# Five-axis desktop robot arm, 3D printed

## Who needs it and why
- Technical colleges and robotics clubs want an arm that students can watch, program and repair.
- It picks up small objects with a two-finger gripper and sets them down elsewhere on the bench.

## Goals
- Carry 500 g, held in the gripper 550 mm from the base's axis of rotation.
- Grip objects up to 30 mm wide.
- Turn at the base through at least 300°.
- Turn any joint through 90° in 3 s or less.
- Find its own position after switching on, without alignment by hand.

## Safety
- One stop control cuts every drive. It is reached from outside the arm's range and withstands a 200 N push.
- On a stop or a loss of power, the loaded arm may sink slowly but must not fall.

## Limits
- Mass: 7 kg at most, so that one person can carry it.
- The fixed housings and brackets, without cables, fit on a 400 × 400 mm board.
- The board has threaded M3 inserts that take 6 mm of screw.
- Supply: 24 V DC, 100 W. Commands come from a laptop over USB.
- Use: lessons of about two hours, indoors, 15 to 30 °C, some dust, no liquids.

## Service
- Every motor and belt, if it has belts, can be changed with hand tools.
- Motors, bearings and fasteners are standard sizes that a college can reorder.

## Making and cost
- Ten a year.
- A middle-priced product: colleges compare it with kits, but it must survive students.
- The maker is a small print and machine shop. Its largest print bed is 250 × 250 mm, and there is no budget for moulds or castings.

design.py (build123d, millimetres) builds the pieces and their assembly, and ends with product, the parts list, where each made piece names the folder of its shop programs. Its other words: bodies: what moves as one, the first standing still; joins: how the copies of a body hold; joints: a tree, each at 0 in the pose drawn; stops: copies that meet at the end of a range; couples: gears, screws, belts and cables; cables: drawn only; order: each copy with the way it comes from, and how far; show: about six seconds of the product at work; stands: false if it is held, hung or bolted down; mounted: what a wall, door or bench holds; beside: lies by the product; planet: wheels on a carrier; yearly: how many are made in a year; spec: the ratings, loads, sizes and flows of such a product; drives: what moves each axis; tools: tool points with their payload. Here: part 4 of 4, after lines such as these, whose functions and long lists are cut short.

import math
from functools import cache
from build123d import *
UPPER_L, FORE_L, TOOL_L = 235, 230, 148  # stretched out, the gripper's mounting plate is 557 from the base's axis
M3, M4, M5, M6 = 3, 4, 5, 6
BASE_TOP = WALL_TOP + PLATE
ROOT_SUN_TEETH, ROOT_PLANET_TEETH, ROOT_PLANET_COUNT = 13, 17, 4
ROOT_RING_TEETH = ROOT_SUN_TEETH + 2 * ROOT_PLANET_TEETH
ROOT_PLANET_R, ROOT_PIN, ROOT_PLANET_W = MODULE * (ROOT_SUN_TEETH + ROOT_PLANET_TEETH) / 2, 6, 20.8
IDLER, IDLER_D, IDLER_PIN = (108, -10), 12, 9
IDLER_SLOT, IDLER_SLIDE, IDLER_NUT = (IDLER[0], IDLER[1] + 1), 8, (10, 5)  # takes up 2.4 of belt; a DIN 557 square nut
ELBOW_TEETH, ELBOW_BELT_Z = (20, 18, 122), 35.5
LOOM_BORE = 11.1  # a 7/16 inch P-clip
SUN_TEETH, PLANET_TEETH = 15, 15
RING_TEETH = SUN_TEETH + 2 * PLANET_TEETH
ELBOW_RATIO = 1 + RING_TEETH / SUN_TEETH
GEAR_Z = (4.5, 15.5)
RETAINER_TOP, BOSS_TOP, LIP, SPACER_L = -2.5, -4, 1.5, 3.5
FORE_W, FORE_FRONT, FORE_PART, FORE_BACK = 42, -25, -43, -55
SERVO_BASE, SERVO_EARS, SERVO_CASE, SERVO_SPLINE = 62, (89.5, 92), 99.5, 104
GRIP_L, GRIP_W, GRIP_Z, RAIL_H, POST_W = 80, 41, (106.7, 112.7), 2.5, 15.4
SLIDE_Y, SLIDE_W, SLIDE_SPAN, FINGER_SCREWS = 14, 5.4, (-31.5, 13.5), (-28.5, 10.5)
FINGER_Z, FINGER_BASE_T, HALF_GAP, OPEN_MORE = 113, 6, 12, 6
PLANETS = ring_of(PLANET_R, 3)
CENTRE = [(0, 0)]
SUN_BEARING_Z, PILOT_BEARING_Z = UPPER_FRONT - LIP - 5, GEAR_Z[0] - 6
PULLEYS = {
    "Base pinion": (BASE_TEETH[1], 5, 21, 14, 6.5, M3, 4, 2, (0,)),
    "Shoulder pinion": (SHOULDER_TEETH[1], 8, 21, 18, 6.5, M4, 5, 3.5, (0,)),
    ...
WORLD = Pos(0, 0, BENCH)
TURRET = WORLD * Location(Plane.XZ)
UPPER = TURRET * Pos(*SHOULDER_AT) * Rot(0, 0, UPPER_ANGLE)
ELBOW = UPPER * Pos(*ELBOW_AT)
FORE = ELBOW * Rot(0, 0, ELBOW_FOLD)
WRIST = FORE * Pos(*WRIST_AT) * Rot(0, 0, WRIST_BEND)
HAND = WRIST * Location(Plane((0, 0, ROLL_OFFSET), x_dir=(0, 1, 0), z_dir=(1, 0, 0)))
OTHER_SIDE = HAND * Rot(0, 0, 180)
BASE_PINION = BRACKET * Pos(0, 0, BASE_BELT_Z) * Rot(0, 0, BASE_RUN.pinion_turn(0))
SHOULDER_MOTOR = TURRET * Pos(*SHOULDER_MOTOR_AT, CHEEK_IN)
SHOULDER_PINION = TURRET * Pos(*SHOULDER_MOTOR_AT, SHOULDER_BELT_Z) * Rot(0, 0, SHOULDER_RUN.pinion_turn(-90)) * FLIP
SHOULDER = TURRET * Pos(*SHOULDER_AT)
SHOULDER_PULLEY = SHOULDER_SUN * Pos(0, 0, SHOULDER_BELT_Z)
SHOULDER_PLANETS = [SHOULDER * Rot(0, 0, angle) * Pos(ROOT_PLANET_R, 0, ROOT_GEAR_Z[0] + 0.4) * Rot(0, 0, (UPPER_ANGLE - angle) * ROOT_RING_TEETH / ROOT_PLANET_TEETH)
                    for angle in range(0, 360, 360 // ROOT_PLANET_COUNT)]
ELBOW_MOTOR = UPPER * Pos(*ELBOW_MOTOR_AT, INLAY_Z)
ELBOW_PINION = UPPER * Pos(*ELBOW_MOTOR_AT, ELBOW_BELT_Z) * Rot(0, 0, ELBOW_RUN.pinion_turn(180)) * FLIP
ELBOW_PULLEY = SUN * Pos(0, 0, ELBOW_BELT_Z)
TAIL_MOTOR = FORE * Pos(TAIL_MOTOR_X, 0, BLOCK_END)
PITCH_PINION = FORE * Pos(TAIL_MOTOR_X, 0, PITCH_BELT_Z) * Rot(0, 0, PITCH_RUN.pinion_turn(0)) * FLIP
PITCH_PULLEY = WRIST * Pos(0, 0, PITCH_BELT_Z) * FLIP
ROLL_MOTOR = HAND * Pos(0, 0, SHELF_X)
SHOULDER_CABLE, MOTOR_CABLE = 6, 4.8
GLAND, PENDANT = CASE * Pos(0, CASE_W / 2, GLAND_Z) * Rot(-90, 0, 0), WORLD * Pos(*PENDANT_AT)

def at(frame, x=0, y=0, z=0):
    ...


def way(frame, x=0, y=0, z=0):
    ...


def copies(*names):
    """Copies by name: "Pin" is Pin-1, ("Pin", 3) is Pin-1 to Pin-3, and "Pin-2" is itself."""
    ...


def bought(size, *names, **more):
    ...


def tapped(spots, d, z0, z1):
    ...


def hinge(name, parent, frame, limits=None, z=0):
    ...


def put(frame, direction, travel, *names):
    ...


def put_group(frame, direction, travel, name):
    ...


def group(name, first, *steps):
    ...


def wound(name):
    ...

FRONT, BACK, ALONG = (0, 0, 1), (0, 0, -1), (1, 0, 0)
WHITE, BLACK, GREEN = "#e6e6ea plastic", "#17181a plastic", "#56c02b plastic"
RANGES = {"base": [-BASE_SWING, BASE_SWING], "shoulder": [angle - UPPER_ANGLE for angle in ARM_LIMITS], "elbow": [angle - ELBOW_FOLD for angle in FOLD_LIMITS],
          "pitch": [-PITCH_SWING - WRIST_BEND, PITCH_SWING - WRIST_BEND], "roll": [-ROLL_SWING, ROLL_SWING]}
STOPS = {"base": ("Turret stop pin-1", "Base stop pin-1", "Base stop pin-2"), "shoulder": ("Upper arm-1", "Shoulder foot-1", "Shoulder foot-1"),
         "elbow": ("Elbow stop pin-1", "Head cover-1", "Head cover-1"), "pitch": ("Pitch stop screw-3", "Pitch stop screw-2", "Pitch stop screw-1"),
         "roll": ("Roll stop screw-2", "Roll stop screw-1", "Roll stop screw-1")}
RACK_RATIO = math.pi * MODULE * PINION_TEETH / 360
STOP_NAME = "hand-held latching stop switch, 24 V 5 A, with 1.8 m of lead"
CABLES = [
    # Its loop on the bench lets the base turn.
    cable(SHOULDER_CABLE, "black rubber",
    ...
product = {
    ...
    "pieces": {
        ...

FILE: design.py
        **{f"{name} bearing {ring}": {"bought": f"BEARING {size}"} for ring in ("outer", "inner")
           for name, size in (("Base", 6005), ("Shoulder", 688), ("Sun", 688), ("Pilot", 685), ("Elbow", 6805), ("Wrist", 608))},
        **{f"{name} bearing {ring}": {"bought": title, "material": "bearing steel 100Cr6", "finish": "steel", "grams": mass}
           for name, title, grams in (("Arm", "ball bearing 6708-2RS, 40 x 50 x 6", (14, 9)), ("Root", "flanged ball bearing F608-ZZ, 8 x 22 x 7", (9, 4)))
           for ring, mass in zip(("outer", "inner"), grams)},
        **bought("ORING 48x2", "Ring gear O-ring"),
        **bought("INSERT M3x6", "Floor insert", "Foot insert", "Arm insert", "Root insert", "Head insert", "Jack insert", "Wrist insert", "Pitch stop insert", "Lid insert", "Elbow cover insert"),
        **bought("INSERT M3x4", "Clip insert", "Guide insert", "Roll stop insert", "Rack insert", "Board insert"),
        **bought("INSERT M4x6", "Hub insert"),
        **bought("ISO4762 M3x6", "Board screw", "Clip screw", "Pitch stop screw"),
        **bought("ISO4762 M3x8", "Base motor screw", "Roll motor screw", "Pinion screw", "Elbow cover screw"),
        **bought("ISO4762 M3x12", "Ring screw", "Foot screw"),
        **bought("ISO4762 M3x10", "Bracket screw", "Case screw", "Guide screw", "Base cover screw", "Shoulder cover screw"),
        **bought("ISO4762 M3x14", "Lug screw", "Jack screw"),
        **bought("ISO4762 M3x30", "Tail screw"),
        **bought("ISO4762 M3x35", "Rim screw"),
        **bought("ISO4762 M3x55", "Servo bolt"),
        **bought("ISO4762 M3x60", "Low foot bolt"),
        **bought("ISO4762 M3x65", "Foot bolt"),
        **bought("ISO4762 M4x12", "Elbow motor screw", "Shoulder carrier screw"),
        **bought("ISO4762 M4x16", "Spindle screw", "Shoulder motor screw"),
        **bought("ISO4762 M6x20", "Clamp screw"),
        **bought("ISO10642 M3x8", "Wrist screw", "Servo plate screw", "Lid screw"),
        **bought("ISO10642 M3x10", "Head cover screw", "Tail motor screw"),
        **bought("ISO10642 M3x12", "Platform screw"),
        **bought("ISO10642 M3x16", "Fan screw"),
        **bought("ISO10642 M3x20", "Splice cover screw", "Tail cover screw", "Finger screw"),
        **bought("ISO10642 M3x35 full thread", "Splice bolt"),
        **bought("ISO10642 M3x45 full thread", "Arm bolt"),
        **bought("ISO10642 M4x12", "Elbow motor flush screw", "Hub screw"),
        **bought("ISO10642 M4x20", "Base pulley screw"),
        **bought("ISO4017 M6x30", "Idler bolt", finish="brass"),
        **bought("ISO4026 M3x4", "Roll hub screw"),
        **bought("ISO4026 M3x12", "Roll stop screw"),
        **{f"{name} screw": {"bought": f"ISO4026 M{sizes[5]}x{sizes[6]}"} for name, sizes in PULLEYS.items()},
        **bought("ISO10511 M3", "Servo nut"),
        **bought("ISO4032 M3", "Fan nut"),
        **bought("ISO4032 M4", "Shoulder motor nut"),
        **bought("square nut DIN 557 M6", "Idler nut", material="mild steel S235", finish="zinc steel", grams=3, threads=tapped(CENTRE, M6, 0, IDLER_NUT[1])),
        **bought("ISO7089 M3", "Bracket washer", "Tail washer"),
        **bought("ISO2338 3x12", "Platform dowel"),
        **bought("ISO2338 4x16", "Hub pin"),
        **bought("hardened dowel pin ISO 8734 4 x 16", "Turret stop pin", material="bearing steel 100Cr6", finish="steel", grams=1.6),
        **bought("hardened dowel pin ISO 8734 4 x 20", "Base stop pin", "Elbow stop pin", material="bearing steel 100Cr6", finish="steel", grams=2),
        **bought("ISO2338 5x16", "Planet pin"),
        **bought("ISO2338 5x20", "Ring dowel"),
        **bought("ISO2338 6x35", "Shoulder planet pin"),
        **{name: {"bought": f"P-clip {bore} mm", "material": "PA6", "finish": BLACK, "grams": 1}
           for name, bore in (("Cable clip", LOOM_BORE), ("Shoulder cable clip", SHOULDER_CABLE), ("Base cable clip", MOTOR_CABLE))},
        **bought("two-hole slide-in cable grommet 18 x 8.5", "Loom grommet", material="rubber", finish="black rubber", grams=1),
        **bought("keyed 7-way panel socket with plug, 3 A", "Wrist socket", material="PA6", finish=BLACK, grams=2),
        **bought("keyed 4-way panel socket with plug, 3 A", "Tail socket", material="PA6", finish=BLACK, grams=1),
        **bought("JST XH 4-way socket with plug, 3 A", "Motor socket", material="PA6", finish="white plastic", grams=1),
        **bought("JST XH 7-way socket with plug, 3 A", "Hand socket", material="PA6", finish="white plastic", grams=1),
        **bought("JST VH 2-way socket with plug, 10 A", "Stop socket", material="PA6", finish="white plastic", grams=1),
        **bought("JST XH 2-way socket with plug, 3 A", "Fan socket", material="PA6", finish="white plastic", grams=1),
        **bought(STOP_NAME, "Stop pendant", material="ABS", finish="yellow plastic", grams=45),
        **bought(STOP_NAME, "Stop button", material="PA6", finish="red plastic", grams=14),
        **bought("GLAND M12", "Stop lead gland", finish=BLACK),
        **bought("ISO4035 M12x1.5", "Gland nut"),
        **bought("fan 40 x 10, 24 V 1.5 W", "Fan", material="PBT-GF30", finish=BLACK, grams=14),
    },
    "bodies": {
        "frame": copies("Base floor"),
        "base rotor": copies("Base motor rotor", "Base pinion", "Base pinion screw"),
        "turret": copies("Platform", "Spindle", "Spindle spacer", ("Base bearing inner", 2), "Base pulley", ("Base pulley screw", 4), ("Spindle screw", 4), ("Platform screw", 7),
                         ("Platform dowel", 4), "Turret stop pin", "Front plate", "Rear plate", "Shoulder foot", ("Foot bolt", 3), "Low foot bolt", "Foot insert", "Foot screw",
                         ("Shoulder bearing outer", 2), "Shoulder carrier", ("Shoulder carrier screw", 4), ("Shoulder planet pin", 4), "Arm bearing inner",
                         "Shoulder motor", ("Shoulder motor screw", 4), ("Shoulder motor nut", 4), "Shoulder belt", "Shoulder belt cover", ("Shoulder cover screw", 3), "Cable clip-2", "Clip screw-2"),
        "shoulder rotor": copies("Shoulder motor rotor", "Shoulder pinion", "Shoulder pinion screw"),
        "shoulder sun": copies("Shoulder shaft", "Shoulder spacer", ("Shoulder bearing inner", 2), "Root bearing inner", "Shoulder pulley", ("Shoulder pulley screw", 2)),
        **{f"shoulder planet {k}": [f"Shoulder planet-{k}"] for k in (1, 2, 3, 4)},
        "upper arm": copies("Upper arm", "Root cover", "Head cover", "Arm plate", "Arm bearing outer", "Root bearing outer", ("Arm insert", 8), "Elbow belt cover", ("Elbow cover insert", 2), ("Elbow cover screw", 4), ("Arm bolt", 9), ("Head cover screw", 5),
                            "Loom guide", ("Guide insert", 2), ("Guide screw", 2), "Clip insert-1", "Cable clip-1", "Clip screw-1", "Clip insert-3", "Cable clip-4", "Clip screw-4",
                            "Elbow motor", "Elbow motor stator", "Elbow motor screw", ("Elbow motor flush screw", 3), "Idler post", "Idler bolt", "Idler nut", "Elbow belt",
                            "Ring gear", "Ring gear O-ring", "Sun bearing outer", "Bearing retainer", "Elbow distance ring", ("Elbow bearing outer", 2)),
        "elbow rotor": copies("Elbow motor output", "Elbow pinion", "Elbow pinion screw"),
        "idler": copies("Idler roller"),
        "sun": copies("Sun shaft", "Sun bearing inner", "Pilot bearing inner", "Elbow pulley", "Elbow pulley screw"),
        "forearm": copies("Forearm root", "Forearm head", "Tail cover", "Splice cover", "Carrier", ("Planet pin", 3), "Pilot bearing outer", ("Elbow bearing inner", 2), "Elbow spacer",
                          "Elbow sleeve", "Elbow hub", ("Hub pin", 2), ("Hub insert", 4), ("Hub screw", 4), "Elbow stop pin", "Clamp screw", ("Pitch stop insert", 2), ("Pitch stop screw", 2),
                          ("Root insert", 8), ("Head insert", 5), ("Splice bolt", 5), ("Splice cover screw", 4), ("Tail cover screw", 2),
                          "Wrist socket", "Tail socket", "Loom grommet", "Tail block", ("Tail washer", 2), ("Tail screw", 2), "Jack insert", "Jack screw",
                          "Tail motor", "Tail motor stator", ("Tail motor screw", 4), "Pitch belt", ("Wrist bearing outer", 2), "Wrist distance ring"),
        **{f"planet {k}": [f"Planet-{k}"] for k in (1, 2, 3)},
        "pitch rotor": copies("Tail motor output", "Pitch pinion", "Pitch pinion screw"),
        "wrist": copies("Wrist bracket", "Wrist shaft", "Wrist sleeve", "Wrist spacer", ("Wrist bearing inner", 2), "Pitch pulley", "Pitch pulley screw", ("Wrist insert", 6), ("Wrist screw", 6),
                        "Pitch stop insert-3", "Pitch stop screw-3", "Roll motor", "Roll motor stator", ("Roll motor screw", 4), "Roll stop insert-1", "Roll stop screw-1"),
        "hand": copies("Gripper body", "Roll motor rotor", "Roll hub", "Roll hub screw", "Servo plate", ("Servo plate screw", 4), "Roll stop insert-2", "Roll stop screw-2",
                       "Servo", ("Servo bolt", 4), ("Servo nut", 4)),
        "pinion": copies("Pinion", "Servo output", "Pinion screw"),
        "left finger": copies("Rack-1", "Finger-1", "Rack insert-1", "Rack insert-2", "Finger screw-1", "Finger screw-2"),
        "right finger": copies("Rack-2", "Finger-2", "Rack insert-3", "Rack insert-4", "Finger screw-3", "Finger screw-4"),
    },
    # The inserts are melted in with a hot iron, not pressed cold
    # Set screws, clamp screw, pinion screw, idler bolt and the shoulder motor's nuts get thread-locker, which is no join here
    "joins": [
        *[[copy, host, "press"] for host, names in {
            "Base floor-1": [("Floor insert", 9)], "Base plate-1": [("Ring dowel", 4), ("Base stop pin", 2)],
            "Bearing ring-1": ["Base bearing outer-1"], "Bearing ring-2": ["Base bearing outer-2"], "Platform-1": [("Platform dowel", 4), "Turret stop pin"],
            "Shoulder foot-1": ["Foot insert"], "Rear plate-1": ["Shoulder bearing outer-2"], "Shoulder shaft-1": ["Shoulder bearing inner-1"],
            "Shoulder carrier-1": [("Shoulder planet pin", 4), "Arm bearing inner"], "Upper arm-1": [("Arm insert", 8), ("Elbow cover insert", 2), "Arm bearing outer", "Root bearing outer"],
            "Head cover-1": [("Guide insert", 2), ("Elbow bearing outer", 2)], "Loom guide-1": ["Clip insert-1", "Clip insert-3"],
            "Ring gear-1": ["Sun bearing outer"], "Sun shaft-1": ["Sun bearing inner"], "Carrier-1": [("Planet pin", 3), "Pilot bearing outer", ("Hub pin", 2)],
            "Elbow hub-1": ["Elbow stop pin"], "Forearm root-1": [("Root insert", 8), ("Hub insert", 4)],
            "Forearm head-1": [("Head insert", 5), ("Pitch stop insert", 2), "Wrist bearing outer-1"], "Splice cover-1": ["Wrist bearing outer-2"],
            "Wrist bracket-1": [("Wrist insert", 6), "Pitch stop insert-3", "Roll stop insert-1"], "Servo plate-1": ["Roll stop insert-2"],
            "Rack-1": ["Rack insert-1", "Rack insert-2"], "Rack-2": ["Rack insert-3", "Rack insert-4"],
            "Tail block-1": ["Jack insert"], "Controller case-1": [("Board insert", 4), ("Lid insert", 4)], "Controller lid-1": ["Clip insert-2"],
        }.items() for copy in copies(*names)],
        *[[copy, "Driver board-1", "solder"] for copy in copies(("Motor socket", 4), "Hand socket", "Stop socket", "Fan socket")],
    ],
    # Once the axes have found their zeros on the stops, the controller keeps the hand off the turret and the bench.
    "joints": [
        hinge("base", "frame", WORLD, RANGES["base"], BASE_TOP),
        hinge("base rotor", "frame", BASE_PINION),
        hinge("shoulder", "turret", UPPER, RANGES["shoulder"]),
        hinge("shoulder sun", "turret", SHOULDER),
        *[hinge(f"shoulder planet {k + 1}", "turret", place, z=ROOT_PLANET_W / 2) for k, place in enumerate(SHOULDER_PLANETS)],
        hinge("shoulder rotor", "turret", SHOULDER_MOTOR),
        hinge("elbow", "upper arm", ELBOW, RANGES["elbow"], BOSS_TOP - 8),
        hinge("sun", "upper arm", ELBOW, z=SUN_BEARING_Z),
        hinge("elbow rotor", "upper arm", ELBOW_MOTOR),
        hinge("idler", "upper arm", UPPER * Pos(*IDLER), z=ELBOW_BELT_Z),
        *[hinge(f"planet {k + 1}", "forearm", FORE * Pos(*spot), z=sum(GEAR_Z) / 2) for k, spot in enumerate(PLANETS)],
        hinge("pitch", "forearm", WRIST, RANGES["pitch"], FORE_PART),
        hinge("pitch rotor", "forearm", TAIL_MOTOR),
        hinge("roll", "wrist", ROLL_MOTOR, RANGES["roll"]),
        hinge("grip", "hand", HAND, [-HALF_GAP / RACK_RATIO, OPEN_MORE / RACK_RATIO], SERVO_CASE),
        *[{"name": name, "type": "slide", "on": "hand", "moves": name, "at": at(side, 0, SLIDE_Y, sum(GRIP_Z) / 2), "axis": way(side, -1), "range": [-HALF_GAP, OPEN_MORE]}
          for name, side in (("left finger", HAND), ("right finger", OTHER_SIDE))],
    ],
    "stops": [
        *[{"joint": name, "at": end, "between": [moving, fixed]} for name, (moving, *met) in STOPS.items() for end, fixed in zip(RANGES[name], met)],
        *[{"joint": name, "at": OPEN_MORE, "between": [rack_copy, "Gripper body-1"]} for name, rack_copy in (("left finger", "Rack-1"), ("right finger", "Rack-2"))],
    ],
    "couples": [
        {"follows": "base rotor", "drive": "base", "between": copies("Base pinion", "Base pulley"), "belt": "Base belt-1"},
        *[{"follows": f"shoulder planet {k}", "drive": "shoulder", "ratio": ROOT_RING_TEETH / ROOT_PLANET_TEETH, "between": [f"Shoulder planet-{k}", "Upper arm-1"]} for k in (1, 2, 3, 4)],
        {"follows": "shoulder sun", "drive": "shoulder planet 1", "ratio": -ROOT_PLANET_TEETH / ROOT_SUN_TEETH, "between": copies("Shoulder shaft", "Shoulder planet")},
        {"follows": "shoulder rotor", "drive": "shoulder sun", "between": copies("Shoulder pinion", "Shoulder pulley"), "belt": "Shoulder belt-1"},
        {"follows": "sun", "drive": "elbow", "ratio": ELBOW_RATIO, "between": copies("Sun shaft", "Planet"), "planet": True},
        *[{"follows": f"planet {k}", "drive": "elbow", "ratio": -RING_TEETH / PLANET_TEETH, "between": [f"Planet-{k}", "Ring gear-1"], "planet": True} for k in (1, 2, 3)],
        {"follows": "elbow rotor", "drive": "sun", "between": copies("Elbow pinion", "Elbow pulley"), "belt": "Elbow belt-1"},
        {"follows": "pitch rotor", "drive": "pitch", "between": copies("Pitch pinion", "Pitch pulley"), "belt": "Pitch belt-1"},
        {"follows": "left finger", "drive": "grip", "ratio": RACK_RATIO, "between": ["Rack-1", "Pinion-1"]},
        {"follows": "right finger", "drive": "grip", "ratio": RACK_RATIO, "between": ["Rack-2", "Pinion-1"]},
    ],
    # Peak is the motor's holding torque at its set current, through the gearing, less its losses; rated is what is left at working speed.
    # The shoulder is geared 18:1, and its belt pulls 100 N at the rated torque; the elbow is geared 44:1.
    "drives": [
        {"joint": "base", "by": copies("Base motor", "Base motor rotor"), "rated": 1.4, "peak": 2.0, "speed": 60},
        {"joint": "shoulder", "by": copies("Shoulder motor", "Shoulder motor rotor"), "rated": 13, "peak": 19, "speed": 40},
        {"joint": "elbow", "by": copies("Elbow motor", "Elbow motor output"), "rated": 5, "peak": 7, "speed": 60},
        {"joint": "pitch", "by": copies("Tail motor", "Tail motor output"), "rated": 1.7, "peak": 2.6, "speed": 45},
        {"joint": "roll", "by": copies("Roll motor", "Roll motor rotor"), "rated": 0.18, "peak": 0.26, "speed": 180},
        {"joint": "grip", "by": copies("Servo", "Servo output"), "rated": 0.6, "peak": 1.9, "speed": 300},
    ],
    "tools": [{"on": "Gripper body-1", "at": at(HAND, z=TOOL_L - 10), "payload_kg": 0.5}],
    "cables": CABLES,
    # A belt isn't wound: it is laid round its pulleys as they go on, with its tensioner slack
    "order": [
        group("base drive", ["Base motor", "Base motor stator", "Base motor rotor"],
              put(WORLD, BACK, 30, "Motor bracket"), put(WORLD, BACK, 35, ("Base motor screw", 4)),
              put(WORLD, BACK, 30, "Base pinion"), put(BASE_PINION, ALONG, 25, "Base pinion screw")),
        group("shoulder drive", ["Shoulder motor", "Shoulder motor rotor"],
              put(TURRET, FRONT, 25, "Shoulder pinion"), put(SHOULDER_PINION, ALONG, 10, "Shoulder pinion screw")),
        group("pin ring", ["Shoulder carrier"], put(TURRET, BACK, 40, ("Shoulder planet pin", 4)), put(TURRET, BACK, 30, "Arm bearing outer", "Arm bearing inner")),
        group("front cheek", ["Front plate"],
              put(TURRET, BACK, 10, "Shoulder bearing outer-1", "Shoulder bearing inner-1"), put_group(TURRET, BACK, 15, "pin ring"),
              put(TURRET, FRONT, 15, ("Shoulder carrier screw", 4)), put(TURRET, BACK, 85, "Shoulder shaft"), put(TURRET, BACK, 50, ("Shoulder planet", 4)),
              put_group(TURRET, BACK, 30, "shoulder drive"), put(TURRET, BACK, 100, ("Shoulder motor screw", 4)), put(TURRET, FRONT, 20, ("Shoulder motor nut", 4))),
        group("rear cheek", ["Rear plate"], put(TURRET, FRONT, 10, "Shoulder bearing outer-2", "Shoulder bearing inner-2"),
              put(TURRET, BACK, 10, "Cable clip-2"), put(TURRET, BACK, 15, "Clip screw-2")),
        group("foot", ["Shoulder foot"], put(TURRET, FRONT, 10, "Foot insert")),
        group("inlay", ["Arm plate"],
              put(UPPER, FRONT, 10, "Idler post"), put(UPPER, FRONT, 15, "Idler roller"), put(UPPER, FRONT, 35, "Idler bolt"), put(UPPER, BACK, 10, "Idler nut"),
              put(UPPER, BACK, 35, "Elbow motor", "Elbow motor stator", "Elbow motor output"), put(UPPER, FRONT, 35, "Elbow motor screw", ("Elbow motor flush screw", 3))),
        group("cup", ["Ring gear"], put(UPPER, BACK, 30, "Sun bearing outer", "Sun bearing inner"), put(UPPER, BACK, 75, "Sun shaft")),
        group("planet set", ["Carrier"],
              put(UPPER, FRONT, 10, "Pilot bearing outer", "Pilot bearing inner"), put(UPPER, FRONT, 20, ("Planet pin", 3)), put(UPPER, FRONT, 15, ("Planet", 3)),
              put(UPPER, BACK, 15, ("Hub pin", 2))),
        group("elbow housing", ["Head cover"],
              put(UPPER, BACK, 10, ("Guide insert", 2)), put(UPPER, FRONT, 25, "Elbow bearing outer-1", "Elbow bearing inner-1"),
              put(UPPER, FRONT, 20, "Elbow spacer", "Elbow distance ring"), put(UPPER, FRONT, 15, "Elbow bearing outer-2", "Elbow bearing inner-2"),
              put(UPPER, FRONT, 10, "Bearing retainer"), put(UPPER, FRONT, 10, "Ring gear O-ring"), put_group(UPPER, FRONT, 45, "planet set")),
        # Both flanged pulleys go onto their shafts together, with the belt already round them
        group("elbow belt", ["Elbow pulley", "Elbow pinion"], wound("Elbow belt")),
        group("arm", ["Upper arm"], put(UPPER, FRONT, 10, ("Elbow cover insert", 2)),
              put(UPPER, BACK, 10, ("Arm insert", 8)), put(UPPER, BACK, 10, "Root bearing outer", "Root bearing inner"),
              put_group(UPPER, FRONT, 80, "inlay"), put_group(UPPER, BACK, 90, "cup"), put_group(UPPER, BACK, 45, "elbow housing"), put(UPPER, BACK, 45, "Root cover"),
              put(UPPER, BACK, 50, ("Arm bolt", 9), ("Head cover screw", 5)), put_group(UPPER, FRONT, 50, "elbow belt"),
              put(ELBOW_PULLEY, ALONG, 10, "Elbow pulley screw"), put(ELBOW_PINION, ALONG, 10, "Elbow pinion screw"),
              put(UPPER, FRONT, 50, "Elbow belt cover"), put(UPPER, FRONT, 15, ("Elbow cover screw", 4))),
        group("shoulder", ["@front cheek"],
              put_group(TURRET, BACK, 30, "foot"), put(TURRET, FRONT, 15, "Foot screw"), put_group(TURRET, BACK, 150, "arm"),
              put(TURRET, BACK, 15, "Shoulder spacer"), put_group(TURRET, BACK, 40, "rear cheek"),
              put(TURRET, BACK, 70, ("Foot bolt", 3), "Low foot bolt"), put(TURRET, FRONT, 45, "Shoulder pulley"),
              put(SHOULDER_PULLEY, (-1, 0, 0), 15, "Shoulder pulley screw-1"), put(SHOULDER_PULLEY, (0, -1, 0), 15, "Shoulder pulley screw-2"), wound("Shoulder belt"),
              put(TURRET, FRONT, 50, "Shoulder belt cover"), put(TURRET, FRONT, 15, ("Shoulder cover screw", 3))),
        group("deck", ["Platform"], put(WORLD, FRONT, 20, ("Platform dowel", 4), "Turret stop pin")),
        group("table", ["Spindle"], put_group(WORLD, FRONT, 10, "deck"), put(WORLD, FRONT, 20, ("Spindle screw", 4)),
              put_group(WORLD, FRONT, 20, "shoulder"), put(WORLD, BACK, 15, ("Platform screw", 7))),
        group("bearing block", ["Base plate"],
              put(WORLD, FRONT, 20, ("Ring dowel", 4), ("Base stop pin", 2)), put(WORLD, FRONT, 20, "Bearing ring-1"), put(WORLD, BACK, 10, "Bearing ring-2"),
              put(WORLD, FRONT, 25, *[f"Ring screw-{k}" for k in (1, 2, 3, 4)]), put(WORLD, BACK, 25, *[f"Ring screw-{k}" for k in (5, 6, 7, 8)]),
              put(WORLD, BACK, 15, "Base bearing outer-2", "Base bearing inner-2"), put(WORLD, FRONT, 25, "Spindle spacer"),
              put(WORLD, FRONT, 15, "Base bearing outer-1", "Base bearing inner-1")),
        group("base", ["Base floor"],
              put(WORLD, FRONT, 10, ("Floor insert", 9)), put(WORLD, FRONT, 10, "Base wall"), put_group(WORLD, FRONT, 20, "bearing block"), put(WORLD, FRONT, 40, ("Rim screw", 9)),
              put_group(WORLD, FRONT, 45, "table"), put(WORLD, BACK, 25, "Base pulley"), put(WORLD, BACK, 30, ("Base pulley screw", 4))),
        {"put": ["@base"]}, wound("Base belt"), put(WORLD, FRONT, 22, ("Lug screw", 9)),
        put_group(WORLD, FRONT, 20, "base drive"), put(WORLD, FRONT, 10, ("Bracket washer", 4)), put(WORLD, FRONT, 20, ("Bracket screw", 4)),
        put(WORLD, FRONT, 25, "Base belt cover"), put(WORLD, FRONT, 15, ("Base cover screw", 2)),
        group("wrist half", ["Forearm head"], put(FORE, BACK, 10, ("Head insert", 5)), put(FORE, FRONT, 10, ("Pitch stop insert", 2)), put(FORE, FRONT, 10, ("Pitch stop screw", 2)),
              put(FORE, BACK, 20, "Wrist bearing outer-1", "Wrist bearing inner-1"), put(FORE, BACK, 15, "Wrist distance ring", "Wrist sleeve")),
        group("splice", ["Splice cover"], put(FORE, FRONT, 15, "Wrist bearing outer-2", "Wrist bearing inner-2"), put(FORE, FRONT, 10, "Wrist socket")),
        group("hub", ["Elbow hub"], put(FORE, FRONT, 10, "Elbow stop pin")),
        group("fore", ["Forearm root"], put(FORE, BACK, 20, ("Root insert", 8), ("Hub insert", 4)), put_group(FORE, BACK, 30, "hub"), put(FORE, BACK, 20, ("Hub screw", 4)),
              put_group(FORE, BACK, 30, "wrist half"), put_group(FORE, BACK, 15, "splice"), put(FORE, BACK, 40, ("Splice bolt", 5), ("Splice cover screw", 4))),
        put(FORE, BACK, 25, "Elbow sleeve"), put_group(FORE, BACK, 30, "fore"), put(FORE, BACK, 25, "Clamp screw"),
        group("tail", ["Tail cover"], put(FORE, FRONT, 10, "Tail socket", "Loom grommet")),
        put_group(FORE, BACK, 15, "tail"), put(FORE, BACK, 25, ("Tail cover screw", 2)),
        group("block", ["Tail block"], put(FORE, ALONG, 35, "Jack insert")),
        group("pitch drive", ["Tail motor", "Tail motor stator", "Tail motor output"],
              put_group(FORE, FRONT, 30, "block"), put(FORE, FRONT, 35, ("Tail motor screw", 4)), put(FORE, FRONT, 25, "Pitch pinion"), put(PITCH_PINION, ALONG, 20, "Pitch pinion screw")),
        put_group(FORE, BACK, 15, "pitch drive"), put(FORE, BACK, 10, ("Tail washer", 2)), put(FORE, BACK, 35, ("Tail screw", 2)), put(FORE, (-1, 0, 0), 20, "Jack screw"),
        group("guide", ["Loom guide"], put(UPPER, BACK, 10, "Clip insert-1"), put(UPPER, BACK, 10, "Cable clip-1"), put(UPPER, BACK, 15, "Clip screw-1"),
              put(UPPER, ALONG, 10, "Clip insert-3"), put(UPPER, ALONG, 10, "Cable clip-4"), put(UPPER, ALONG, 15, "Clip screw-4")),
        put_group(UPPER, BACK, 20, "guide"), put(UPPER, BACK, 15, ("Guide screw", 2)),
        group("left rack", ["Rack-1"], put(HAND, BACK, 10, "Rack insert-1", "Rack insert-2")),
        group("right rack", ["Rack-2"], put(HAND, BACK, 10, "Rack insert-3", "Rack insert-4")),
        group("servo", ["Servo", "Servo output"], put(HAND, FRONT, 10, "Pinion"), put(HAND, FRONT, 12, "Pinion screw")),
        group("plate", ["Servo plate"], put(HAND, BACK, 10, "Roll stop insert-2"), put(HAND, BACK, 15, "Roll stop screw-2")),
        group("mount", ["Roll hub"], put_group(HAND, FRONT, 15, "plate"), put(HAND, FRONT, 12, ("Servo plate screw", 4))),
        group("gripper", ["Gripper body"],
              put_group(HAND, BACK, 25, "left rack"), put_group(HAND, BACK, 25, "right rack"), put_group(HAND, BACK, 25, "servo"), put_group(HAND, BACK, 10, "mount"),
              put(HAND, FRONT, 10, ("Servo nut", 4)), put(HAND, BACK, 60, ("Servo bolt", 4)), put(HAND, FRONT, 10, ("Finger", 2)), put(HAND, FRONT, 25, ("Finger screw", 4))),
        group("roll drive", ["Wrist bracket"],
              put(WRIST, BACK, 10, ("Wrist insert", 6), "Pitch stop insert-3"), put(HAND, FRONT, 10, "Roll stop insert-1"),
              put(WRIST, BACK, 10, "Wrist shaft"), put(WRIST, BACK, 12, ("Wrist screw", 6), "Pitch stop screw-3"),
              put(HAND, BACK, 30, "Roll motor", "Roll motor stator", "Roll motor rotor"), put(HAND, FRONT, 20, ("Roll motor screw", 4), "Roll stop screw-1"),
              put_group(HAND, FRONT, 20, "gripper"), put(HAND, (0, 1, 0), 25, "Roll hub screw")),
        put_group(WRIST, FRONT, 60, "roll drive"), put(WRIST, BACK, 30, "Wrist spacer"), put(WRIST, BACK, 25, "Pitch pulley"), put(PITCH_PULLEY, ALONG, 15, "Pitch pulley screw"), wound("Pitch belt"),
        group("board", ["Driver board"], put(WORLD, FRONT, 10, ("Motor socket", 4), "Hand socket", "Stop socket", "Fan socket")),
        group("lid", ["Controller lid"], put(WORLD, BACK, 10, "Fan"),
              put(WORLD, FRONT, 20, ("Fan screw", 4)), put(WORLD, BACK, 10, ("Fan nut", 4)),
              put(WORLD, FRONT, 10, "Clip insert-2"), put(WORLD, FRONT, 10, "Cable clip-3"), put(WORLD, FRONT, 15, "Clip screw-3")),
        group("controller", ["Controller case"], put(WORLD, FRONT, 45, ("Board insert", 4), ("Lid insert", 4)), put_group(WORLD, FRONT, 45, "board"),
              put(WORLD, FRONT, 45, ("Board screw", 4)), put(GLAND, FRONT, 12, "Stop lead gland"), put(GLAND, BACK, 10, "Gland nut"), put_group(WORLD, FRONT, 25, "lid"), put(WORLD, FRONT, 12, ("Lid screw", 4))),
        put_group(WORLD, (0, 1, 0), 60, "controller"), put(WORLD, FRONT, 15, ("Case screw", 2)),
        put(WORLD, FRONT, 10, "Shoulder cable clip", "Base cable clip"), put(WORLD, FRONT, 15, "Clip screw-5", "Clip screw-6"),
        put(WORLD, FRONT, 10, "Stop pendant", "Stop button"),
    ],
    "show": [
        {"move": {"shoulder": 45, "elbow": -40, "pitch": -7, "grip": 36}, "seconds": 1.3},
        {"move": {"grip": -50}, "seconds": 0.5},
        {"move": {"base": -60, "shoulder": 15, "elbow": -85, "pitch": 0, "roll": 90}, "seconds": 1.5},
        {"move": {"base": -120, "shoulder": 55, "elbow": -60, "pitch": 3}, "seconds": 1.2},
        {"move": {"grip": 36}, "seconds": 0.5},
        {"move": {"base": 0, "shoulder": 0, "elbow": 0, "pitch": 0, "roll": 0, "grip": 0}, "seconds": 2},
    ],
    "stands": False,
    "mounted": copies("Base floor", ("Lug screw", 9), "Motor bracket", ("Bracket screw", 4), "Base belt cover", ("Base cover screw", 2), "Controller case", ("Case screw", 2),
                      "Shoulder cable clip", "Base cable clip", "Clip screw-5", "Clip screw-6"),
    "beside": copies("Stop pendant", "Stop button"),
    "spec": {"grams": 5900, "volts": 24, "watts": 100, "loads": [{"on": "Stop button-1", "newtons": 200, "way": [0, 0, -1]}]},
}
